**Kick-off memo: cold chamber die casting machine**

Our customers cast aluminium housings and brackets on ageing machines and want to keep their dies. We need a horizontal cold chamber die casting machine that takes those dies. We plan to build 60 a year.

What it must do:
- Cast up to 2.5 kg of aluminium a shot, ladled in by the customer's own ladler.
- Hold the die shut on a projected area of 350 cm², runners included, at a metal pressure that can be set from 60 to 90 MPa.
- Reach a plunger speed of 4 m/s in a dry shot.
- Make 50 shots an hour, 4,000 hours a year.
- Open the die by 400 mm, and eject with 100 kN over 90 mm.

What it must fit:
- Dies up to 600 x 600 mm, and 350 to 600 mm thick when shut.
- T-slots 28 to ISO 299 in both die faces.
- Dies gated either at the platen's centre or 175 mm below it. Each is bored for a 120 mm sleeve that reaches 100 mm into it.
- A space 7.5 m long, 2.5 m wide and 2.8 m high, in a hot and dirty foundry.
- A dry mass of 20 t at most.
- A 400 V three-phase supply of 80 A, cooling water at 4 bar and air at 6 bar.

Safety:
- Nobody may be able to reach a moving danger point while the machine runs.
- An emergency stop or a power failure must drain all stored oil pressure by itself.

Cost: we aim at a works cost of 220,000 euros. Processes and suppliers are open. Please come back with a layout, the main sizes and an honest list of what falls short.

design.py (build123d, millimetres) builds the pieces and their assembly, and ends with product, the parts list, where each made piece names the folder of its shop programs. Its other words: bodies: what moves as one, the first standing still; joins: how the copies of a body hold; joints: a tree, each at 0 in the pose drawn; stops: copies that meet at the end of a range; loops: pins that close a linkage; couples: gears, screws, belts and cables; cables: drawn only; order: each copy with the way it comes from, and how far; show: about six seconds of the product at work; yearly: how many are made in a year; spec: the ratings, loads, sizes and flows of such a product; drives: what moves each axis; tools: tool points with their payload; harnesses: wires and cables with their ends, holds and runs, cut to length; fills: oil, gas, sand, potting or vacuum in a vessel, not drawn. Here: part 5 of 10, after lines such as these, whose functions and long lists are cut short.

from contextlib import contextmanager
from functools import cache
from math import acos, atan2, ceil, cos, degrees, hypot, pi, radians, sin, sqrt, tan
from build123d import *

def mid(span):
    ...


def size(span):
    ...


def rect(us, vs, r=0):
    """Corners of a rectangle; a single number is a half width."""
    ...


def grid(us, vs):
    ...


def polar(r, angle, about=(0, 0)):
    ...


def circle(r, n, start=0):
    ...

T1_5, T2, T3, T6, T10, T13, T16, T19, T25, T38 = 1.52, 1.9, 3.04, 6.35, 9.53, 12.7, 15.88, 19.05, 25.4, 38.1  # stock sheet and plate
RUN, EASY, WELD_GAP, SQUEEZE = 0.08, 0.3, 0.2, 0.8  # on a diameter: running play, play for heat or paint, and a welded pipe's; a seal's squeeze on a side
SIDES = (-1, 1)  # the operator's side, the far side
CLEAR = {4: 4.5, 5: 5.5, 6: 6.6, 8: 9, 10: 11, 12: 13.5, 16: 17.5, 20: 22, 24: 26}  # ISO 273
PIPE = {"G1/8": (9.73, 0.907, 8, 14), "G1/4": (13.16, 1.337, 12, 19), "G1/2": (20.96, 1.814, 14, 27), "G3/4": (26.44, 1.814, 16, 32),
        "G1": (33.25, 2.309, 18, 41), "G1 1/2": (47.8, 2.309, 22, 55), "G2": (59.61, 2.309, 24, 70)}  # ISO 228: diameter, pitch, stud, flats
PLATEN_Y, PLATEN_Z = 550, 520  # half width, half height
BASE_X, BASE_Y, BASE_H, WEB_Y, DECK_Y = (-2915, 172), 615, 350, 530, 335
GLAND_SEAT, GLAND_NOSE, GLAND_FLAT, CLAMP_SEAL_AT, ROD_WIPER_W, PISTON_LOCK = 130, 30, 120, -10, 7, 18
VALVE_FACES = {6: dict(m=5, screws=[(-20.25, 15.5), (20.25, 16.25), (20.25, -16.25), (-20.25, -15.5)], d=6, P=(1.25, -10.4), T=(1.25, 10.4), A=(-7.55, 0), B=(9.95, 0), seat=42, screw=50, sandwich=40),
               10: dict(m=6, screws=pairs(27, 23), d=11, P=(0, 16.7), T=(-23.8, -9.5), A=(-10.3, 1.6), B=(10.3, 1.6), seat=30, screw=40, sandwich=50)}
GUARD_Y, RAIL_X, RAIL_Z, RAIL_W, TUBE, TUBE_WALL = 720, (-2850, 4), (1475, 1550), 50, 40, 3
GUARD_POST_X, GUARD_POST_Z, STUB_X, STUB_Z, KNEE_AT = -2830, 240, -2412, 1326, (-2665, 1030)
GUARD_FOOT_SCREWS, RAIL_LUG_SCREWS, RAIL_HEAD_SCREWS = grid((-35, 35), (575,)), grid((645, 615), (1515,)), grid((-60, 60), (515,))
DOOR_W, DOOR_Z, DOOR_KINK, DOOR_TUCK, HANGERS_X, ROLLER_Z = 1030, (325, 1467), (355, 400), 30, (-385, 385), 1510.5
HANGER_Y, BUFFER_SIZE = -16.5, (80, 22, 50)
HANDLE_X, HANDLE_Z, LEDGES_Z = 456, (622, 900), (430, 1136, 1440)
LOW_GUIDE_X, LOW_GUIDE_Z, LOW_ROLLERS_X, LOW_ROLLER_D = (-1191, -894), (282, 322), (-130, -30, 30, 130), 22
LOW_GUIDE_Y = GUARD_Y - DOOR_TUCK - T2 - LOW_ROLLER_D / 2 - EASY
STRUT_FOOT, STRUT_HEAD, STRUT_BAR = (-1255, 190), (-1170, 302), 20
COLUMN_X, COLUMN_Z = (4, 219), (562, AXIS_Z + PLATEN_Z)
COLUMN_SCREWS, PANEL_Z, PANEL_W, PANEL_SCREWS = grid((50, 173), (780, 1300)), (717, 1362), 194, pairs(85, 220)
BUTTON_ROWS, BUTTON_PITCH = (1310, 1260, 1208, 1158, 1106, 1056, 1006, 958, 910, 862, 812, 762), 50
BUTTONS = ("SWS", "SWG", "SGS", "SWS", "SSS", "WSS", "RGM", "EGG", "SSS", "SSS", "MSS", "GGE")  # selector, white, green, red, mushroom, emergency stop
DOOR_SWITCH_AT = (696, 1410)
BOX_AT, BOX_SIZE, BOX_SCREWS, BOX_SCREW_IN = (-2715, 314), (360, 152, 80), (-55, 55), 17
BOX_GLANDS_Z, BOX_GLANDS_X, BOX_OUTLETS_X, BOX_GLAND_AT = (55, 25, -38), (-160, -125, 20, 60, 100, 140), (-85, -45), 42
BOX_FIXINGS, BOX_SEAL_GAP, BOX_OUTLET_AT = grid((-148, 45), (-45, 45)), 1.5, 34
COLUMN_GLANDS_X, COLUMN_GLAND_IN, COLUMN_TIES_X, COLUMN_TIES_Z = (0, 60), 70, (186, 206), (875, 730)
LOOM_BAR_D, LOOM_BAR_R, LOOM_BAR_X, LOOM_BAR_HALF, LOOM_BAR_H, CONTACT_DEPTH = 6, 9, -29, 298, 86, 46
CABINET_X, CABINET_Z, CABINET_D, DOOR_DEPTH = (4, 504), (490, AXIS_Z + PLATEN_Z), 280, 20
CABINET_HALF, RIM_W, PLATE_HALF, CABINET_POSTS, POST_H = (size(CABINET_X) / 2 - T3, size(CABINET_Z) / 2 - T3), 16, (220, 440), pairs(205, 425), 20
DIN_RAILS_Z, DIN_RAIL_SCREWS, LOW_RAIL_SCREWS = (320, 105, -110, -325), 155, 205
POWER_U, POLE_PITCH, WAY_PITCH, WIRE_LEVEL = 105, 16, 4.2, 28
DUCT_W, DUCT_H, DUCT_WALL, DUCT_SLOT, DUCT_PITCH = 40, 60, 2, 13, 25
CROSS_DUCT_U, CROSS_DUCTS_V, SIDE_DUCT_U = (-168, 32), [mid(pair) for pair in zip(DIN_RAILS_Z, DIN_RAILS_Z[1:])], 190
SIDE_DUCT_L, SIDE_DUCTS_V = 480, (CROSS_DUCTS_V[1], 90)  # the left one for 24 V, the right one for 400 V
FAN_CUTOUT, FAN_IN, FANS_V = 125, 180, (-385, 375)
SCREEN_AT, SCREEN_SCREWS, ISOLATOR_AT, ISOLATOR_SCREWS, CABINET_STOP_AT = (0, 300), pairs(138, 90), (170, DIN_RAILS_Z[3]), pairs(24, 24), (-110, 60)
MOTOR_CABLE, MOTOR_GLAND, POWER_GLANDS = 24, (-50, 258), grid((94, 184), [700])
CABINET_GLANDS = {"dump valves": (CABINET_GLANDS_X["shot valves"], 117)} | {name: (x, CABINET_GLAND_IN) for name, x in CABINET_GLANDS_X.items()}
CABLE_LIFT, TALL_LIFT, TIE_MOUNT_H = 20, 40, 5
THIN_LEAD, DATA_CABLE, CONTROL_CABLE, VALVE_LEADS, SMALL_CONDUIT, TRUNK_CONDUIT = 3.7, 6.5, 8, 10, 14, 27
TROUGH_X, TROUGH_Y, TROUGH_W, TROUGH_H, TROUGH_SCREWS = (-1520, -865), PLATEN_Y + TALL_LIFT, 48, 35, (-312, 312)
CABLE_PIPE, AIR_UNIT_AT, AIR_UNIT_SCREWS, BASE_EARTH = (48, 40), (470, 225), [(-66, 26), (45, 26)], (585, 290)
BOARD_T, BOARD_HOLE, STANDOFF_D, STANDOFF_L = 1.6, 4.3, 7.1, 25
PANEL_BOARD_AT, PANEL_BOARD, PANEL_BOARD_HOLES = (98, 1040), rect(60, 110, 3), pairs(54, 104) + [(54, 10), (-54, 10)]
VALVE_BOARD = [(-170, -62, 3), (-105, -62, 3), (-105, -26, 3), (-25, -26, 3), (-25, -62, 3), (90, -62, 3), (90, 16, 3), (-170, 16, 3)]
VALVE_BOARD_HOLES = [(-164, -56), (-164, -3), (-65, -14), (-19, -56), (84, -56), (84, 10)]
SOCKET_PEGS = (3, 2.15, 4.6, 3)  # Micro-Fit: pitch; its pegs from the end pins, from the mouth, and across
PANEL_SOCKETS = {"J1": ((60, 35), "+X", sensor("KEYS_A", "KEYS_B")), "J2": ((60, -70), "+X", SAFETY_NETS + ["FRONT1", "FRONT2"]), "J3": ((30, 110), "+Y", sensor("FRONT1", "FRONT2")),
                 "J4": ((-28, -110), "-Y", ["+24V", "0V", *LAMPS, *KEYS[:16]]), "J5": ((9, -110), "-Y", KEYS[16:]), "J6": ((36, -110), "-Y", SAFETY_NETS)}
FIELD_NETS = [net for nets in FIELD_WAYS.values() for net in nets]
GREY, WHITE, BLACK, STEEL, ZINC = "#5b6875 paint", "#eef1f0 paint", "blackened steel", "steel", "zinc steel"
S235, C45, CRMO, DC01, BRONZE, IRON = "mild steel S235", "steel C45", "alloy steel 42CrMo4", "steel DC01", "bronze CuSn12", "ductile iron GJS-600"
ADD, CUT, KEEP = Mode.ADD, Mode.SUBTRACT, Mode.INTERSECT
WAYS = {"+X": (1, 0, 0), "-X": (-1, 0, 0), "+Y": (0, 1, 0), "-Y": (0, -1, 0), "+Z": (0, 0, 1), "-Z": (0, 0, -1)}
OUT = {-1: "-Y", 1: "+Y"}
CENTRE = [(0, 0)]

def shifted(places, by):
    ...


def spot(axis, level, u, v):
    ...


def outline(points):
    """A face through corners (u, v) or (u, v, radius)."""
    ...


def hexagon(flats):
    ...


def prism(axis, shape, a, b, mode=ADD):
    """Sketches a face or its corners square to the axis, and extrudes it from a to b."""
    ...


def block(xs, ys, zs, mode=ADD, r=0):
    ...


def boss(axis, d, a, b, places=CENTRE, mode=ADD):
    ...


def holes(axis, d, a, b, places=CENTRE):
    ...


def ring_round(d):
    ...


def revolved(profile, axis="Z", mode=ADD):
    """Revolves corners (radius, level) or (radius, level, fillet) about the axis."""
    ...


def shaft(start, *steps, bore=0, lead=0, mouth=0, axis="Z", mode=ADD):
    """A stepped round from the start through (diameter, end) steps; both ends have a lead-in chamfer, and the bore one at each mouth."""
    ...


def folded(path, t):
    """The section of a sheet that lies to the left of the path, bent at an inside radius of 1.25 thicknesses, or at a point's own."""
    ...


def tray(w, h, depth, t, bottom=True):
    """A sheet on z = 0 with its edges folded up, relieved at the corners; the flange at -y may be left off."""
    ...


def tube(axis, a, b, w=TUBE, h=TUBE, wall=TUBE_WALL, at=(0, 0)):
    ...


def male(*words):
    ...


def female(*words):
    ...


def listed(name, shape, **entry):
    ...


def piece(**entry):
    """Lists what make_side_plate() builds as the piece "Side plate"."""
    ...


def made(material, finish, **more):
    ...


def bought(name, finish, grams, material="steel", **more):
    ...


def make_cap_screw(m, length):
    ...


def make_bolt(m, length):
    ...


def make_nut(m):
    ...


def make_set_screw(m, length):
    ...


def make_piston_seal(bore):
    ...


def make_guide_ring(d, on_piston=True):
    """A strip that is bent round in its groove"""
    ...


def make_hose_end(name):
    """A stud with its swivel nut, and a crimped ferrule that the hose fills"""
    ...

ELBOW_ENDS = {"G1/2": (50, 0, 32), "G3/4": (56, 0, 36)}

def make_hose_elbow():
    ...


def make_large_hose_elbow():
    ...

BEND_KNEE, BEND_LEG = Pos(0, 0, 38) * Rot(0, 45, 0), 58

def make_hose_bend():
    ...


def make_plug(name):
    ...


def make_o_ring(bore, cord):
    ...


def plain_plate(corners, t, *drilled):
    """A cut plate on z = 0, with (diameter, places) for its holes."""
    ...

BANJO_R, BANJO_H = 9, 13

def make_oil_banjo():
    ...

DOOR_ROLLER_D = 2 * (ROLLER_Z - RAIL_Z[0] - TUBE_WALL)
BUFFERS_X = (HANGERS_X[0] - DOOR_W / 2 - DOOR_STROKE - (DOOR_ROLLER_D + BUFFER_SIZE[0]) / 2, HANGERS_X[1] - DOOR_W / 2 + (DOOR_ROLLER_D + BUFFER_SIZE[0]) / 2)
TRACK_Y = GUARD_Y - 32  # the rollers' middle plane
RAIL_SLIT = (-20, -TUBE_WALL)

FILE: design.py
@made(S235, WHITE)
def make_door_rail():
    """A tube that is slit below, at the front. Origin: the middle of its lower front edge; y points outward."""
    high, half = size(RAIL_Z), size(RAIL_X) / 2
    with BuildPart() as p:
        tube("X", -half, half, RAIL_W, high, TUBE_WALL, (-RAIL_W / 2, high / 2))
        block(half, RAIL_SLIT, (0, 3 * TUBE_WALL), CUT)
        holes("Z", CLEAR[8], high - TUBE_WALL, high, grid([s * (x - mid(RAIL_X)) for x in BUFFERS_X for s in SIDES], [TRACK_Y - GUARD_Y]))
        holes("Z", CLEAR[8], high - TUBE_WALL, high, grid([s * (GUARD_POST_X + 20 - mid(RAIL_X)) for s in SIDES], [-RAIL_W / 2]))
    return p.part


@made(S235, WHITE)
def make_rail_lug():
    return plain_plate(rect((GUARD_Y - RAIL_W - 72 - 630, GUARD_Y - RAIL_W - 630), 24), T10, (8, [(y - 630, 0) for y, _ in RAIL_LUG_SCREWS]))


@made(S235, WHITE)
def make_rail_head():
    """Carries the rail's end from the top of the fixed platen. y points outward."""
    deep = 240
    centre = GUARD_Y - deep / 2
    with BuildPart() as p:
        tray(size(COLUMN_X), deep, RAIL_Z[1] - 2 - COLUMN_Z[1], T3)
        holes("Z", CLEAR[12], 0, T3, shifted(RAIL_HEAD_SCREWS, (0, -centre)))
        holes("X", CLEAR[8], -200, 200, shifted(RAIL_LUG_SCREWS, (-centre, -COLUMN_Z[1])))
    return p.part


@made(S235, WHITE)
def make_guard_post():
    with BuildPart() as p:
        tube("Z", 0, RAIL_Z[0] - GUARD_POST_Z)
    return p.part


BRACE_ANGLE = degrees(atan2(STUB_Z - KNEE_AT[1], STUB_X - KNEE_AT[0]))
LOW_MITRE, HIGH_MITRE = BRACE_ANGLE / 2, 45 - BRACE_ANGLE / 2
BRACE_FOOT_L, BRACE_L, BRACE_HEAD_L = KNEE_AT[0] - GUARD_POST_X - TUBE / 2, hypot(STUB_X - KNEE_AT[0], STUB_Z - KNEE_AT[1]), RAIL_Z[0] - STUB_Z

def mitred_tube(length, start, end):
    """Along x from 0; each end's cut leans so many degrees toward the middle at the top."""
    lean = lambda angle: TUBE * tan(radians(angle))
    with BuildPart() as p:
        tube("X", -TUBE, length + TUBE)
        prism("Y", [(-lean(start), -TUBE), (length + lean(end), -TUBE), (length - lean(end), TUBE), (lean(start), TUBE)], -TUBE, TUBE, KEEP)
    return p.part


@made(S235, WHITE)
def make_brace_foot():
    return mitred_tube(BRACE_FOOT_L, 0, LOW_MITRE)


@made(S235, WHITE)
def make_brace():
    return mitred_tube(BRACE_L, LOW_MITRE, HIGH_MITRE)


@made(S235, WHITE)
def make_brace_head():
    return mitred_tube(BRACE_HEAD_L, HIGH_MITRE, 0)


@made(S235, WHITE)
def make_guard_foot():
    return plain_plate(rect(55, (-140, 0), 5), T13, (CLEAR[12], shifted(GUARD_FOOT_SCREWS, (0, TUBE - GUARD_Y))))


@made(S235, WHITE)
def make_cross_beam():
    with BuildPart() as p:
        tube("Y", -GUARD_Y, GUARD_Y)
        holes("Z", CLEAR[8], -TUBE / 2, 0, grid([0], [s * (GUARD_Y - RAIL_W / 2) for s in SIDES]))
        holes("Z", 16, 0, TUBE / 2, grid([0], [s * (GUARD_Y - RAIL_W / 2) for s in SIDES]))
    return p.part


def door_skin(handle_x):
    """Origin: on the floor under the middle of its outer face; y points outward."""
    with BuildPart() as p:
        prism("X", folded([(-DOOR_TUCK, DOOR_Z[0]), (-DOOR_TUCK, DOOR_KINK[0]), (0, DOOR_KINK[1]), (0, DOOR_Z[1]), (-27, DOOR_Z[1])], T2), -DOOR_W / 2, DOOR_W / 2)
        holes("Y", CLEAR[8], -T2, 0, grid([handle_x], HANDLE_Z))
    return p.part


@made(DC01, WHITE)
def make_front_door():
    return door_skin(-HANDLE_X)


@made(DC01, WHITE)
def make_back_door():
    return door_skin(HANDLE_X)


STILE, STILE_WALL, STILE_X, STILE_Z = 25, 2, DOOR_W / 2 - 20.5, (DOOR_KINK[1] + 5, DOOR_Z[1] - 6)


@made(S235, WHITE)
def make_door_stile():
    with BuildPart() as p:
        tube("Z", 0, size(STILE_Z), STILE, STILE, STILE_WALL)
    return p.part


@made(S235, WHITE)
def make_door_ledge():
    with BuildPart() as p:
        tube("X", STILE / 2 - STILE_X, STILE_X - STILE / 2, STILE, STILE, STILE_WALL)
    return p.part


@made(DC01, WHITE)
def make_door_runner():
    """With the door's skirt it forms the channel for the guide rollers"""
    wide = 2 * (GUARD_Y - DOOR_TUCK - T2 - LOW_GUIDE_Y) + T2
    with BuildPart() as p:
        prism("X", folded([(0, 26), (-wide, 26), (-wide, 0)], T2), -DOOR_W / 2, DOOR_W / 2)
    return p.part


@made(S235, WHITE)
def make_door_hanger():
    """Its peak runs just under the rail's roof, so that the door can't be lifted"""
    foot, peak = DOOR_Z[1] - ROLLER_Z, RAIL_Z[1] - TUBE_WALL - 2 * EASY - ROLLER_Z
    return plain_plate([(-30, foot), (30, foot), (30, 14, 8), (8, peak, 4), (-8, peak, 4), (-30, 14, 8)], T10, (10, CENTRE))


@bought("door roller 65 x 16, nylon tyre on a ball bearing, stud M10", "white plastic", 130, "PA6", threads=male(10, 1.5, 0, -9.5))
def make_door_roller():
    with BuildPart() as p:
        shaft(-9.5, (10, 0), (18, 7.5), (DOOR_ROLLER_D, 23.5), lead=0.6)
    return p.part


@bought("guide roller 22 x 12, stud M10", "white plastic", 45, threads=male(10, 1.5, 0, -16))
def make_guide_roller():
    with BuildPart() as p:
        shaft(-16, (10, 0), (14, 8), (LOW_ROLLER_D, 22), lead=0.6)
    return p.part


@bought("polyurethane buffer 80 x 22 x 50, 95 Shore A, on a steel plate, tapped M8", "black rubber", 220, "rubber PU", threads=female(8, 1.25, 0, 12))
def make_door_buffer():
    """It is hard, so that a slammed door stops short of its switch"""
    length, width, high = BUFFER_SIZE
    with BuildPart() as p:
        block(length / 2, width / 2, (0, high), r=2)
        holes("Z", 8, 0, 12)
    return p.part


@bought("bow handle, centres 278, tapped M8", "black plastic", 300, "PA6", threads=female(8, 1.25, 0, 16, "Z", grid([0], (-size(HANDLE_Z) / 2, size(HANDLE_Z) / 2))))
def make_door_handle():
    half = size(HANDLE_Z) / 2
    with BuildPart() as p:
        with BuildLine(Plane.YZ):
            FilletPolyline((-half, 0), (-half, 52), (half, 52), (half, 0), radius=25)
        with BuildSketch():
            with Locations((0, -half)):
                Circle(8)
        sweep()
        boss("Z", 38, 0, 8, grid([0], (-half, half)))
        holes("Z", 8, 0, 16, grid([0], (-half, half)))
    return p.part


@made(S235, WHITE)
def make_low_guide():
    with BuildPart() as p:
        block(size(LOW_GUIDE_X) / 2, TUBE / 2, (0, size(LOW_GUIDE_Z)))
        holes("Z", 10, size(LOW_GUIDE_Z), 16, grid(LOW_ROLLERS_X, [0]))
    return p.part


STRUT_REACH, STRUT_RUN = LOW_GUIDE_Y - TUBE / 2 - WEB_Y, hypot(STRUT_HEAD[0] - STRUT_FOOT[0], STRUT_HEAD[1] - STRUT_FOOT[1])
STRUT_L = hypot(STRUT_REACH, STRUT_RUN)


@made(S235, GREY)
def make_guide_strut():
    half = STRUT_BAR / 2
    lean = half * STRUT_RUN / STRUT_REACH
    with BuildPart() as p:
        prism("Y", [(-half, -lean), (half, lean), (half, STRUT_L + lean), (-half, STRUT_L - lean)], -half, half)
    return p.part


@made(S235, GREY)
def make_guide_tab():
    return plain_plate(rect(30, (-95, 0)), T13)


# ======================================================================== controls
@made(S235, WHITE)
def make_button_column():
    """z = 0 is its front; it is open toward the platen."""
    panel = (0, mid(PANEL_Z) - mid(COLUMN_Z))
    with BuildPart() as p:
        tray(size(COLUMN_X), size(COLUMN_Z), GUARD_Y - PLATEN_Y - T3, T3)
        block(74, (panel[1] - 305, panel[1] + 305), (0, T3), CUT, r=6)
        holes("Z", 5, 0, T3, shifted(PANEL_SCREWS, panel))
        holes("X", 18.5, 0, 200, [(DOOR_SWITCH_AT[1] - mid(COLUMN_Z), GUARD_Y - DOOR_SWITCH_AT[0])])
        holes("Y", 16, 0, -500, grid([-x for x in COLUMN_GLANDS_X], [COLUMN_GLAND_IN]))
    return p.part


@made(S235, WHITE)
def make_column_back():
    to_back = (-mid(COLUMN_X), -mid(COLUMN_Z))
    return plain_plate(rect(size(COLUMN_X) / 2, size(COLUMN_Z) / 2), T3, (CLEAR[8], shifted(COLUMN_SCREWS, to_back)), (STANDOFF_D, shifted(shifted(PANEL_BOARD_HOLES, PANEL_BOARD_AT), to_back)))


@made("FR4", "green plastic")
def make_panel_board():
    """Reads 32 contacts and lights four lamps for the controller, over RS-485; the safety circuits only pass across it"""
    pitch, inset, behind, d = SOCKET_PEGS
    pegs = [(x + s * (pitch * (len(nets) / 2 - 1) / 2 - inset), y + behind) for (x, y), edge, nets in PANEL_SOCKETS.values() if edge == "-Y" for s in SIDES]
    return plain_plate(PANEL_BOARD, BOARD_T, (BOARD_HOLE, PANEL_BOARD_HOLES), (d, pegs))


@made("FR4", "green plastic")
def make_valve_board():
    """Switches the manifold's ten solenoids and the lubricator, and reads the clamp end's seven switches, over RS-485"""
    return plain_plate(VALVE_BOARD, BOARD_T, (BOARD_HOLE, VALVE_BOARD_HOLES))


@piece(bought=f"STANDOFF M4x{STANDOFF_L}", finish=ZINC)
def make_standoff():
    with BuildPart() as p:
        shaft(0, (STANDOFF_D, STANDOFF_L), bore=4)
    return p.part


@made(S235, WHITE)
def make_loom_bar():
    """A bow behind the buttons, to which their wires are tied"""
    half = LOOM_BAR_HALF
    with BuildPart() as p:
        with BuildLine(Plane.YZ):
            FilletPolyline((-half, 0), (-half, LOOM_BAR_H), (half, LOOM_BAR_H), (half, 0), radius=LOOM_BAR_R)
        with BuildSketch():
            with Locations((0, -half)):
                Circle(LOOM_BAR_D / 2)
        sweep()
    return p.part


BUTTON_PLACES = [(kind, ((k - 1) * BUTTON_PITCH, z - mid(PANEL_Z))) for kinds, z in zip(BUTTONS, BUTTON_ROWS) for k, kind in enumerate(kinds)]
PANEL_D = 12 + T2


@made(DC01, WHITE)
def make_button_panel():
    with BuildPart() as p:
        tray(PANEL_W, size(PANEL_Z), PANEL_D, T2)
        holes("Z", 22.5, 0, T2, [at for _, at in BUTTON_PLACES])  # IEC 60947-5-1, 22 mm
        holes("Z", CLEAR[5], 0, T2, PANEL_SCREWS)
    return p.part


@cache
def make_button(kind):
    name, colour = {"S": ("Selector switch", "black"), "W": ("White lamp", "white"), "G": ("Green button", "#3fae8c"), "R": ("Red button", "#b3202c"),
                    "M": ("Start mushroom", "#4fb07c"), "E": ("Emergency stop", "#e2483c")}[kind]
    with BuildPart() as p:
        if kind in "ME":
            revolved([(0, -16), (11, -16), (11, 0), (18, 0), (18, 8), (10, 8), (10, 18), (18, 18), (18, 28, 6), (0, 30)])
        else:
            shaft(-16, (22, 0), (28, 7), (22, 11), lead=0.8)
        if kind == "S":
            block(3, 11, (10, 24), r=2)
    return listed(name, p.part, bought=f"{name.lower()} head, 22 mm, 24 V", material="PA6", finish=f"{colour} plastic", grams=25, threads=male(22, 1, 0, -16))


@bought("weld spacer 10 x 12 for M5", WHITE, 5)
def make_panel_spacer():
    with BuildPart() as p:
        shaft(0, (10, PANEL_D - T2), bore=CLEAR[5])
    return p.part


@bought("legend ring 44 for a 22 mm head", "#e8c84a plastic", 1, "PVC")
def make_legend_ring():
    with BuildPart() as p:
        shaft(0, (44, 1), bore=22.5)
    return p.part


def button_block(width):
    with BuildPart() as p:
        boss("Z", 30, 0, 16)
        block(width / 2, 18, (12, CONTACT_DEPTH))
        holes("Z", 22, 0, 16)
    return p.part


@bought("contact block with collar for a 22 mm head, 24 V 3 A", "black plastic", 30, "PA6", threads=female(22, 1, 0, 16))
def make_contact_block():
    return button_block(30)


@bought("LED lamp block with collar for a 22 mm head, 24 V 0.4 W", "white plastic", 25, "PA6", threads=female(22, 1, 0, 16))
def make_lamp_block():
    return button_block(16)


@cache
def make_switch(name, sold_as):
    """An M18 barrel whose collar bears on z = 0; it looks along -z."""
    with BuildPart() as p:
        shaft(-12, (18, 30), (8, 38), lead=0.6)
        prism("Z", hexagon(24), 0, 4)
    return listed(name, p.part, bought=sold_as, material="brass", finish="#5fc4a8 plastic", grams=60, threads=male(18, 1, 0, -12))


@bought("sensor lock nut M18x1", ZINC, 6, "brass", threads=female(18, 1, 0, 4))
def make_switch_nut():
    return plain_plate(hexagon(24), 4, (18, CENTRE))


def small_gland(bore):
    """Its four claws catch behind the wall."""
    catch = -T3 - 0.1
    with BuildPart() as p:
        revolved([(0, -9), (7.4, -9), (8.6, catch), (8, catch), (8, 0), (7.6, 0), (7.6, 5.5), (10.6, 5.5), (10.6, 19), (7.6, 25), (0, 25)])
        prism("Z", hexagon(19), 0, 3.5)
        holes("Z", bore, 0, 25)
        holes("Z", 13.6, -9, 0)
        for slot in ((1, 9), (9, 1)):
            block(*slot, (-9, 0), CUT)
    return p.part


@bought("snap-in cable gland for a hole of 16, walls of 1 to 3", "black plastic", 8, "PA6")
def make_cable_gland():
    return small_gland(CONTROL_CABLE)


@bought("snap-in cable gland for a hole of 16, with a seal for up to four leads", "black plastic", 8, "PA6")
def make_lead_gland():
    return small_gland(9.4)


@bought("cable gland M40x1.5 for a cable of 24", "black plastic", 55, "PA6", threads=male(40, 1.5, 0, -12))
def make_power_gland():
    with BuildPart() as p:
        prism("Z", hexagon(46), 0, 7)
        shaft(-12, (40, 10), (46, 38), lead=1.5)
        holes("Z", MOTOR_CABLE, -12, 38)
    return p.part


@bought("gland lock nut M40x1.5", ZINC, 28, "brass", threads=female(40, 1.5, 0, 6))
def make_power_gland_nut():
    return plain_plate(hexagon(46), 6, (40, CENTRE))


@cache
def make_cable_clamp(d, kind="Cable"):
    """It closes round a bundle along x, above its foot, which is a stud or, on a "Weld" clamp, a plate"""
    lift = TALL_LIFT if kind == "Tall" else CABLE_LIFT
    with BuildPart() as p:
        if kind == "Weld":
            block(7, 12, (0, 3))
        shaft(*((2, (9, lift - d / 2 - 0.5)) if kind == "Weld" else (-10, (6, 0), (9, lift - d / 2 - 0.5))))
        boss("X", d + 6, -7, 7, [(0, lift)])
        holes("X", d, -7, 7, [(0, lift)])
    foot, threads = ("on a weld plate", {}) if kind == "Weld" else (f"with stud M6, {lift} high", {"threads": male(6, 1, 0, -10)})
    return listed(f"{kind} clamp {round(d)}", p.part, bought=f"cable clamp {round(d)} {foot}", material="steel", finish=GREY if kind == "Weld" else ZINC, **threads)


@bought("cable tie mount 19 x 19, self-adhesive", "white plastic", 1, "PA6")
def make_tie_mount():
    """The bundle lies along x on its bridge"""
    with BuildPart() as p:
        block(9.5, 9.5, (0, 1.5), r=2)
        block(5, 3, (0, TIE_MOUNT_H))
        block(2.5, 3, (1.5, TIE_MOUNT_H - 1.5), CUT)
    return p.part


@bought("ribbed edge bush for a 40 hole", "black rubber", 8, "rubber EPDM")
def make_edge_bush():
    with BuildPart() as p:
        shaft(-14, (CABLE_PIPE[1], 0), (46, 3), bore=35, mouth=1.5)
        for z in (-11, -6):
            revolved([(CABLE_PIPE[1] / 2 + r, z + dz) for r, dz in ((-0.5, -2), (0.5, 2), (-0.5, 2))])
    return p.part


@made(DC01, GREY)
def make_cable_trough():
    """The ejector switches' conduit rolls in it as the platen travels"""
    half = TROUGH_W / 2
    with BuildPart() as p:
        prism("X", folded([(-half, TROUGH_H), (-half, 0), (half, 0), (half, TROUGH_H)], T2), -size(TROUGH_X) / 2, size(TROUGH_X) / 2)
        holes("Z", CLEAR[6], 0, T2, grid(TROUGH_SCREWS, [0]))
    return p.part


@made(S235, WHITE)
def make_box_carrier():
    """Welded to the guard post, behind the junction box."""
    return plain_plate(rect((-165, 65), 65, 5), T3, (5, BOX_FIXINGS))


@made(S235, WHITE)
def make_junction_box():
    """z = 0 is its back."""
    (w, h, depth), level = BOX_SIZE, BOX_GLAND_AT - T3
    with BuildPart() as p:
        tray(w, h, depth - T3, T3)
        holes("Z", CLEAR[5], 0, T3, BOX_FIXINGS)
        holes("Z", STANDOFF_D, 0, T3, VALVE_BOARD_HOLES)
        holes("X", CLEAR[5], -w, w, grid(BOX_SCREWS, [depth - T3 - BOX_SCREW_IN]))
        holes("X", 16, 0, w, grid(BOX_GLANDS_Z, [level]))
        holes("Y", 16, 0, h, grid(BOX_GLANDS_X, [level]))
        holes("Y", 16, 0, -h, grid(BOX_OUTLETS_X, [BOX_OUTLET_AT - T3]))
    return p.part


BOX_LID = (BOX_SIZE[0] - 2 * T3, BOX_SIZE[1] - 2 * (T3 + BOX_SEAL_GAP))


@made(S235, WHITE)
def make_box_lid():
    """It lies flush in the box's mouth; z = 0 is its front."""
    with BuildPart() as p:
        tray(*BOX_LID, 25, T3)
        holes("X", 5, -BOX_LID[0], BOX_LID[0], grid(BOX_SCREWS, [BOX_SCREW_IN]))
    return p.part


@bought("sealing strip 10 x 2, self-adhesive", "black rubber", 4, "rubber EPDM")
def make_lid_seal():
    return plain_plate(rect(BOX_LID[0] / 2 - 1, 5), 2)


# ---- control cabinet
CABINET = (mid(CABINET_X), PLATEN_Y, mid(CABINET_Z))
HINGE_AT, HINGES_Z, LATCH_AT = (CABINET_X[1] + 6, PLATEN_Y + CABINET_D - 5), (-350, 350), (212, 0)
LATCH_GRIP = DOOR_DEPTH + T6 + 0.1  # the tongue turns behind the rim


@made(S235, WHITE)
def make_cabinet():
    with BuildPart() as p:
        tray(size(CABINET_X), size(CABINET_Z), CABINET_D, T3)
        holes("Z", CLEAR[8], 0, T3, [(CABINET[0] - x, z - CABINET[2]) for x, z in COLUMN_SCREWS])
        holes("X", 18.5, 0, 300, [(DOOR_SWITCH_AT[1] - CABINET[2], DOOR_SWITCH_AT[0] - PLATEN_Y)])
        for v in FANS_V:
            prism("X", Pos(v, FAN_IN) * outline(rect(FAN_CUTOUT / 2, FAN_CUTOUT / 2, 2)), -300, 0, CUT)
        holes("Y", 16, 0, -600, [(CABINET[0] - x, deep) for x, deep in CABINET_GLANDS.values()])
        holes("Y", 40, 0, -600, [(CABINET[0] - x, y - PLATEN_Y) for x, y in POWER_GLANDS])
    return p.part


def door_frame(inset, width, t, r):
    """A closed band on z = 0 that follows the cabinet's walls."""
    u, v = (half - inset for half in CABINET_HALF)
    with BuildPart() as p:
        block(u, v, (0, t), r=r)
        block(u - width, v - width, (0, t), CUT, r=5)
    return p.part


@made(S235, WHITE)
def make_cabinet_rim():
    """The door's seal bears on it."""
    return door_frame(0, RIM_W, T6, 0)


@bought("door seal 15 x 21.5, hollow section, self-adhesive, as a closed frame", "black rubber", 320, "rubber EPDM")
def make_door_seal():
    return door_frame(1, 15, 21.5, 15)


@made(DC01, WHITE)
def make_cabinet_door():
    with BuildPart() as p:
        tray(size(CABINET_X), size(CABINET_Z), DOOR_DEPTH - 2, T2)
        block((SCREEN_AT[0] - 130, SCREEN_AT[0] + 130), (SCREEN_AT[1] - 100, SCREEN_AT[1] + 100), (0, T2), CUT)
        holes("Z", 22.5, 0, T2, [(-u, v) for u, v in (LATCH_AT, ISOLATOR_AT, CABINET_STOP_AT)])
        holes("Z", CLEAR[4], 0, T2, shifted(SCREEN_SCREWS, SCREEN_AT))
        holes("Z", 4, 0, T2, [(-u, v) for u, v in shifted(ISOLATOR_SCREWS, ISOLATOR_AT)])
    return p.part


def louvred_filter():
    """A louvre on z = 0, whose frame snaps into the wall."""
    half = FAN_CUTOUT / 2 - 0.2
    block(74, 74, (0, 6), r=6)
    block(half, half, (-22, 0), r=3)
    prism("X", [(-half, -9), (half, -9), (half + 0.8, -T3), (-half - 0.8, -T3)], -15, 15)
    block(half - 2, half - 2, (-20, 2), CUT, r=2)
    for y in range(-48, 49, 16):
        block(56, (y - 5, y + 5), (0, 6), CUT)


@bought("filter fan 24 V 5 W, 55 m3/h, IP54, snap-in", "#e6e8e4 plastic", 450, "ABS V0")
def make_filter_fan():
    with BuildPart() as p:
        louvred_filter()
        block(59.5, 59.5, (-54, -22), r=6)
        shaft(-50, (114, -19), bore=46, mode=CUT)
        holes("Z", 30, -54, -50, circle(40, 6))
    return p.part


@bought("outlet filter, IP54, snap-in", "#e6e8e4 plastic", 150, "ABS V0")
def make_outlet_filter():
    with BuildPart() as p:
        louvred_filter()
        holes("Z", 114, -22, -19)
    return p.part


EARTH_COLLAR, LUG_T = 4, 1.5


@bought("earthing weld stud M8 with collar", ZINC, 12, threads=male(8, 1.25, EARTH_COLLAR, 18))
def make_earth_stud():
    with BuildPart() as p:
        shaft(0, (16, EARTH_COLLAR), (8, 18))
    return p.part


@bought("weld-on hinge knuckle 12 x 40, frame half", WHITE, 38)
def make_frame_knuckle():
    with BuildPart() as p:
        shaft(-40, (12, 0), bore=7)
        block((-6, -2), (-16, -4), (-40, 0))
    return p.part


@bought("hinge pin 7 x 70, headed and knurled", ZINC, 23)
def make_hinge_pin():
    with BuildPart() as p:
        shaft(-30, (7, 40.2), (10, 43), lead=0.6)
    return p.part


@bought("weld-on hinge knuckle 12 x 40, door half", WHITE, 35)
def make_door_knuckle():
    with BuildPart() as p:
        shaft(0, (12, 40), bore=7.1)
        block((-6, -2), (4, 20), (0, 40))
    return p.part


LATCH = "quarter-turn latch with square key and detent"


@bought(LATCH, "chrome", 50, "zinc", threads=male(22, 1, 0, -18))
def make_latch_housing():
    with BuildPart() as p:
        shaft(-18, (22, 0), (28, 4), bore=12.1)
    return p.part


@bought(LATCH, ZINC, 30, threads=female(6, 1, -LATCH_GRIP, 16 - LATCH_GRIP))
def make_latch_spindle():
    with BuildPart() as p:
        shaft(-LATCH_GRIP, (16, -18.1), (12, 4.1), (16, 6))
        block(4, 4, (6, 12))
        block(4, 4, (-LATCH_GRIP - 2.8, -LATCH_GRIP))
        holes("Z", 6, -LATCH_GRIP - 3, 16 - LATCH_GRIP)
    return p.part


@bought("latch tongue 30, square hole 8", ZINC, 18)
def make_latch_tongue():
    with BuildPart() as p:
        block((-30, 10), 9, (0, 3), r=4)
        for side in (-1, 1):  # ramps, which draw the door onto its seal
            prism("X", [(2 * side, 3), (9 * side, 3), (9 * side, 0.5)], -30, -12, CUT)
        block(4.05, 4.05, (0, 3), CUT)
    return p.part


@bought("panel nut M22x1", ZINC, 10, threads=female(22, 1, 0, 5))
def make_panel_nut():
    return plain_plate(hexagon(27), 5, (22, CENTRE))


@bought("touch screen 10 inch, 24 V 10 W", "black plastic", 1100, "ABS", threads=female(4, 0.7, 0, 8, "Z", SCREEN_SCREWS))
def make_touch_screen():
    with BuildPart() as p:
        block(146, 112, (0, 10), r=6)
        block(129, 99, (-36, 0))
        block(112, 78, (9, 10), CUT)
        holes("Z", 4, 0, 8, SCREEN_SCREWS)
    return p.part


@bought("main switch handle, lockable, with door coupling, four-hole fixing", "#c8281e plastic", 90, "PA6")
def make_isolator_handle():
    with BuildPart() as p:
        block(32, 32, (0, 4), r=5)
        shaft(-26, (22, 0), (56, 14), lead=1)
        block(7, 26, (14, 36), r=5)
        block(4.4, 4.4, (-26, -14), CUT)
        holes("Z", CLEAR[4], 0, 4, ISOLATOR_SCREWS)
    return p.part


PLATE_FACE = 2 * T3 + POST_H
ISOLATOR_SHAFT = (55, CABINET_D + DOOR_DEPTH - PLATE_FACE - 17)


@bought("operating shaft 8 x 8 for a door coupling", ZINC, 100)
def make_isolator_shaft():
    return plain_plate(rect(4, 4), size(ISOLATOR_SHAFT))


@bought("weld boss 20 x 20, tapped M8", WHITE, 42, threads=female(8, 1.25, POST_H, 3))
def make_plate_boss():
    with BuildPart() as p:
        boss("Z", 20, 0, POST_H)
        holes("Z", 8, POST_H, 3)
    return p.part


# Ducts: length, middle, turn
DUCTS = [(size(CROSS_DUCT_U), (mid(CROSS_DUCT_U), v), 0) for v in CROSS_DUCTS_V] + [(SIDE_DUCT_L, (s * SIDE_DUCT_U, v), 90) for s, v in zip(SIDES, SIDE_DUCTS_V)]
RAILS = [(DIN_RAIL_SCREWS, v) for v in DIN_RAILS_Z[:3]] + [(LOW_RAIL_SCREWS, DIN_RAILS_Z[3])]


def duct_screws(length):
    return [(s * (length / 2 - 20), 0) for s in SIDES]


@made("galvanised steel DX51D", ZINC)
def make_mounting_plate():
    ducts = [polar(x, turn, at) for length, at, turn in DUCTS for x, _ in duct_screws(length)]
    return plain_plate(rect(*PLATE_HALF, 5), T3, (CLEAR[8], CABINET_POSTS), (5, ducts + [(s * u, v) for u, v in RAILS for s in SIDES]))


@cache
def make_din_rail(screws):
    half, length = [(12.5, 1), (12.5, 7.5), (17.5, 7.5), (17.5, 6.5), (13.5, 6.5), (13.5, 0)], 2 * screws + 20
    with BuildPart() as p:
        prism("X", half + [(-y, z) for y, z in half[::-1]], -length / 2, length / 2)
        holes("Z", CLEAR[5], 0, 1, grid((-screws, screws), [0]))
    return listed(f"Mounting rail {length}", p.part, bought=f"DIN rail 35 x 7.5 x {length}", material="steel", finish=ZINC)


@cache
def make_wiring_duct(length):
    """Along x. The upright ones have fingers broken out where the cross ducts may meet them."""
    gaps = [v - SIDE_DUCTS_V[0] for v in CROSS_DUCTS_V] if length == SIDE_DUCT_L else []
    count = int((length / 2 - DUCT_SLOT) // DUCT_PITCH)
    with BuildPart() as p:
        block(length / 2, DUCT_W / 2, (0, DUCT_H))
        block(length / 2, DUCT_W / 2 - DUCT_WALL, (DUCT_WALL, DUCT_H), CUT)
        for s in SIDES:  # the lid's lips catch here
            block(length / 2, (s * (DUCT_W / 2 - 0.6), s * DUCT_W), (DUCT_H - 5.5, DUCT_H - 3), CUT)
        with BuildSketch(Plane.XY.offset(DUCT_H)):
            with GridLocations(DUCT_PITCH, 0, 2 * count + 1, 1):
                Rectangle(DUCT_SLOT, DUCT_W)
            for x in gaps:
                add(outline(rect((x - 16, x + 16), (-DUCT_W / 2, 0))))
        extrude(amount=10 - DUCT_H, mode=CUT)
        holes("Z", CLEAR[5], 0, DUCT_WALL, duct_screws(length))
    return listed(f"Wiring duct {length}", p.part, bought=f"slotted wiring duct {DUCT_W} x {DUCT_H} x {length}", material="PVC", finish="grey plastic")


@cache
def make_duct_lid(length):
    with BuildPart() as p:
        block(length / 2, DUCT_W / 2 + 1.5, (-5, 1.5))
        block(length / 2, DUCT_W / 2, (-3, 0), CUT)
        block(length / 2, DUCT_W / 2 - 0.6, (-5, 0), CUT)
    return listed(f"Duct lid {length}", p.part, bought=f"clip-on lid {DUCT_W} x {length} for a wiring duct", material="PVC", finish="grey plastic")


# Rail devices: sold as, (width, height, depth), grams, rail, places along it
DEVICES = {"Main breaker": ("circuit breaker 3 poles, 400 V 80 A", (70, 150, 150), 2100, 0, [POWER_U]),
           "Control breaker": ("circuit breaker 2 poles, 400 V 6 A", (36, 85, 70), 240, 0, [31]),
           "Power supply": ("power supply 400 V to 24 V 15 A", (70, 110, 125), 1000, 0, [-43]),
           "Circuit protector": ("electronic fuse 24 V, two channels, 4 A and 8 A", (36, 85, 70), 120, 0, [-118]),
           "Valve amplifier": ("proportional valve amplifier 24 V, 0 to 10 V in, 2 A out", (22, 85, 100), 140, 0, [-147]),
           "Safety relay": ("safety relay 24 V, two channels, contacts 8 A", (30, 100, 115), 240, 1, [-139.5, -109.5, -79.5]),
           "Two hand relay": ("two-hand control relay 24 V", (45, 100, 115), 280, 1, [-42]),
           "Supply terminals": ("distribution terminal block, two potentials of 14 ways, 2.5 mm2", (60, 50, 44), 120, 1, [20]),
           "Contactor": ("contactor 3 poles, 400 V 80 A, coil 24 V, with mirror contact", (70, 140, 150), 1700, 1, [POWER_U]),
           "Soft starter": ("soft starter 400 V 37 kW with overload protection", (70, 170, 190), 1900, 2, [POWER_U]),
           "Controller": ("programmable controller 24 V, 16 inputs, 8 outputs 2 A, analogue output, three RS-485 ports", (180, 90, 86), 800, 2, [-62]),
           "Signal terminals": (f"terminal block, {len(FIELD_NETS)} ways, 1.5 mm2, with bridges", (WAY_PITCH * len(FIELD_NETS), 50, 44), 280, 3, [-89.5]),
           "Power terminals": ("terminal block, 3 ways and earth, 35 mm2", (4 * POLE_PITCH, 60, 55), 300, 3, [66]),
           "Earth terminals": ("earth terminal block, 2 ways, 35 mm2, bonded to the rail", (2 * POLE_PITCH, 60, 55), 180, 3, [115]),
           "Isolator": ("main switch 3 poles, 400 V 100 A", (72, 90, 75), 450, 3, [ISOLATOR_AT[0]])}
END_CLAMP_W, TERMINAL_RAILS = 9, {row[3] for name, row in DEVICES.items() if "terminals" in name}


def on_rail(w, h, depth):
    half = [(17.5, 7.5), (17.5, 6.5), (17, 6.5), (17, 4), (h / 2, 4), (h / 2, 0.75 * depth), (0.3 * h, 0.75 * depth), (0.3 * h, depth)]
    prism("X", half + [(-y, z) for y, z in half[::-1]], -w / 2, w / 2)


@cache
def make_rail_device(name):
    """Its terminals' screws lie in the shoulders, above and below."""
    sold_as, (w, h, depth), grams, *_ = DEVICES[name]
    heavy = "35 mm2" in sold_as or "poles" in sold_as or "kW" in sold_as
    pitch = POLE_PITCH if heavy else WAY_PITCH
    ways = round(w / pitch) if "terminal" in sold_as else min(3, w // pitch) if heavy else int(w / pitch) - 1
    with BuildPart() as p:
        on_rail(w, h, depth)
        holes("Z", 0.6 * pitch, 0.75 * depth, 0.75 * depth - 2, grid([pitch * (k - (ways - 1) / 2) for k in range(ways)], (-0.4 * h, 0.4 * h)))
        if "breaker" in name:
            block(w / 2 - 6, (2, 10), (depth, depth + 10))
        if name == "Isolator":
            block(4, 4, (ISOLATOR_SHAFT[0], depth), CUT)
    return listed(name, p.part, bought=sold_as + ", with rail clip", material="PA6 V0", grams=grams,
                  finish="#e8c84a plastic" if "relay" in name else "#7fae3f plastic" if name == "Earth terminals" else "grey plastic")


@bought("end clamp with rail clip", "grey plastic", 10, "PA6")
def make_end_clamp():
    with BuildPart() as p:
        on_rail(END_CLAMP_W, 46, 35)
    return p.part


# ======================================================================== fitting
# Each copy is placed once, in the order in which the fitter puts it on; that also notes its body and its joins.
PLACED, BODIES, JOINS, HARNESSES, HOLDS, PIPE_ENDS, BANJOS, BENCH = {}, {"frame": []}, [], [], {}, {}, {}, [([], "frame")]


def frame(origin, z, x):
    return Plane(origin=origin, x_dir=x, z_dir=z).location


def on(way, x, y, z, turn=0):
    """A place whose z points along the way; if that is level, its y points up."""
    across = {"+X": "+Y", "-X": "-Y", "+Y": "-X"}.get(way, "+X")
    return frame((x, y, z), WAYS[way], WAYS[across]) * Rot(0, 0, turn)


def on_face(way, level, places=CENTRE, origin=(0, 0, 0), turn=0):
    return [Pos(*origin) * on(way, *spot(way[1], level, *at), turn) for at in places]


def on_piece(place, level, places=CENTRE):
    return [place * Pos(u, v, level) for u, v in places]


def numbers(vector):
    return [round(v, 6) + 0.0 for v in vector]


def heading(place, local=(0, 0, 1)):
    return numbers((place * Pos(*local)).position - place.position)


def way_in(way, travel):
    """A way and a travel, or a list of straight moves from the place outward."""
    return {"path": way} if isinstance(way[0], (list, tuple)) else {"from": list(WAYS[way]) if isinstance(way, str) else way, "travel": travel}


def fit(shape, places, way=None, travel=150, body=None, same_step=False, step=None, **joins):
    """Puts copies on, along their own z unless a way is given, and returns their names."""
    places = places if isinstance(places, list) else [places]
    steps, usual_body = BENCH[-1]
    copies = PLACED.setdefault(shape.label, [])
    names = [f"{shape.label}-{len(copies) + k + 1}" for k in range(len(places))]
    copies += [place * shape for place in places]
    BODIES.setdefault(body or usual_body, []).extend(names)
    JOINS.extend([name, other, kind] for kind, others in joins.items() for name in names for other in others)
    if same_step:
        steps[-1]["put"] += names
    else:
        steps.append({"put": list(names), **(step or (way_in(way or heading(places[0]), travel) if steps else {}))})
    return names


@contextmanager
def aside(name, way, travel=150, body=None):
    """What is fitted inside is built on the bench first, and then put on as one."""
    BENCH.append(([], body or BENCH[-1][1]))
    yield
    group = {"group": name, "steps": BENCH.pop()[0]}
    steps = BENCH[-1][0]
    steps += [group, {"put": ["@" + name], **(way_in(way, travel) if steps else {})}]


def screws(m, length, places, body=None, kind=make_cap_screw, travel=None, singly=False):
    for step in places if singly else [places]:
        fit(kind(m, length), step, travel=travel or length + 2, body=body)


def levellers(places):
    for s in SIDES:
        side = [at for at in places if s * at[1] > 0]
        fit(make_nut(24), on_face("+Z", T19, side), OUT[s])
        screws(24, 60, on_face("+Z", 60, side), kind=make_bolt)


def seal(shape, place, body=None):
    return fit(shape, place, body=body, step={"in_place": "opened"})


def face_rings(place, face, inward, ways, body=None):
    for at, d in ways:
        bore, cord = ring_round(d)
        seal(make_o_ring(bore, cord), on_piece(place, face + inward * 0.4 * cord, [at]), body)


def plugs(drillings, origin):
    for way, face, thread, at, *_ in drillings:
        fit(make_plug(thread), on_face(way, face, [at], origin))


def solenoid_valve(valve, nominal, place, body=None, sandwich=None):
    face = VALVE_FACES[nominal]
    lift = face["sandwich"] if sandwich else 0
    if sandwich:
        fit(sandwich, place, body=body)
    fit(valve, on_piece(place, lift), body=body)
    screws(face["m"], face["screw"] + lift, on_piece(place, face["seat"] + lift, face["screws"]), body)


def piston(shape, place, bore, length, rod_thread, guides=()):
    fit(shape, place)
    piston_rings(place, bore, length / 2, guides)
    seal(make_o_ring(rod_thread + 3, 2), on_piece(place, 0.8))


def piston_rings(place, bore, level, guides):
    """The shot end's pistons run on guide rings."""
    seal(make_piston_seal(bore), on_piece(place, level))
    for z in guides:
        seal(make_guide_ring(bore), on_piece(place, z))


def piston_lock(place, length, rod_thread, body=None, lock=PISTON_LOCK):
    screws(8, 12, place * on("+Y", 0, rod_thread / 2 + 12, length - lock), body, make_set_screw, travel=45)


def hose_end(name, place, body="frame", travel=40, way=None):
    """Screws a hose's end in, and returns where the hose leaves it."""
    place = place[0] if isinstance(place, list) else place
    copy, = fit(make_hose_end(name), place, way, travel, body)
    return {"on": copy, "drawn": copy, "by": "fitting", "at": numbers((place * Pos(0, 0, 3 * PIPE[name][2])).position), "out": heading(place)}


def hose_elbow(place, body, name="G1/2"):
    copy, = fit(make_hose_elbow() if name == "G1/2" else make_large_hose_elbow(), place, travel=40, body=body)
    return {"on": copy, "drawn": copy, "by": "fitting", "at": numbers((place * Pos(*ELBOW_ENDS[name])).position), "out": heading(place, (1, 0, 0))}


def hose_bend(place):
    copy, = fit(make_hose_bend(), place, travel=20)
    return tube_end(copy, place * BEND_KNEE, (0, 0, BEND_LEG), (0, 0, 1)) | {"drawn": copy}


def hose(name, d, length, start, *rest, kind="black hydraulic hose", at_once=False, **holds):
    """Between its ends stand points, or a hold's name and the free length after it. It is laid last of all, or at once."""
    *way, end = rest
    HARNESSES.append({"name": f"Hose {name}", "ends": {"a": start, "b": end}, "holds": holds, "runs": [["a", length, *[list(q) if isinstance(q, tuple) else q for q in way], "b"]],
                      "cables": [{"kind": kind, "d": d, "from": "a", "to": "b"}], **({"after": BENCH[-1][0][-1]["put"][0]} if at_once else {})})


def tube_end(copy, place, at, out):
    return {"on": copy, "by": "fitting", "at": numbers((place * Pos(*at)).position), "out": heading(place, out)}


def banjo(place, body, way=None):
    """Screws a banjo in, and returns its two tube ends: toward its -x, and its +x."""
    copy, = fit(make_oil_banjo(), place, way, 30, body)
    return [tube_end(copy, place, (s * BANJO_R, 0, BANJO_H / 2), (s, 0, 0)) for s in SIDES]


def switch(name, sold_as, place, wall, body=None):
    fit(make_switch(name, sold_as), place, travel=15, body=body)
    fit(make_switch_nut(), place * Pos(0, 0, -wall) * Rot(180, 0, 0), travel=12 - wall + 0.5, body=body)


def place_of(copy):
    name, number = copy.rsplit("-", 1)
    return PLACED[name][int(number) - 1].location


def point(place, *at):
    return numbers((place * Pos(*at)).position)


def grip(copy, level, along=(0, 0, 1)):
    """A harness's hold in a gland or clamp, at that level of the piece."""
    return {"by": copy, "at": point(place_of(copy), 0, 0, level), "along": heading(place_of(copy), along)}


def glands(places, housing, gland=make_cable_gland):
    """Returns their holds, which point out of the housing."""
    return [grip(copy, 8) for copy in fit(gland(), places, travel=45, snap=housing)]


def power_glands(places, way):
    copies = fit(make_power_gland(), places, travel=45)
    fit(make_power_gland_nut(), [place * on("-Z", 0, 0, -T3) for place in places], way)
    return [grip(copy, 8) for copy in copies]


def clamps(d, places, body=None, kind="Cable", way=None, **joins):
    return [grip(copy, TALL_LIFT if kind == "Tall" else CABLE_LIFT, (1, 0, 0)) for copy in fit(make_cable_clamp(d, kind), places, way, 30, body, **joins)]


def tie(d, place, on_copy, body=None, way=None):
    """Sticks a mount on, and returns the hold of a bundle that is tied to it."""
    copy, = fit(make_tie_mount(), place, way, 20, body, glue=[on_copy])
    return {"tie": copy, "at": point(place, 0, 0, TIE_MOUNT_H + d / 2 + 0.2), "along": heading(place, (1, 0, 0))}


PROXIMITY = ("Proximity switch", "inductive switch M18x1, 24 V")
TOOTH_SENSOR = ("Tooth sensor", "gear tooth sensor M18x1, 24 V, for module 2 and over")
INTERLOCK = ("Door switch", "safety proximity switch M18x1, 24 V, two channels")
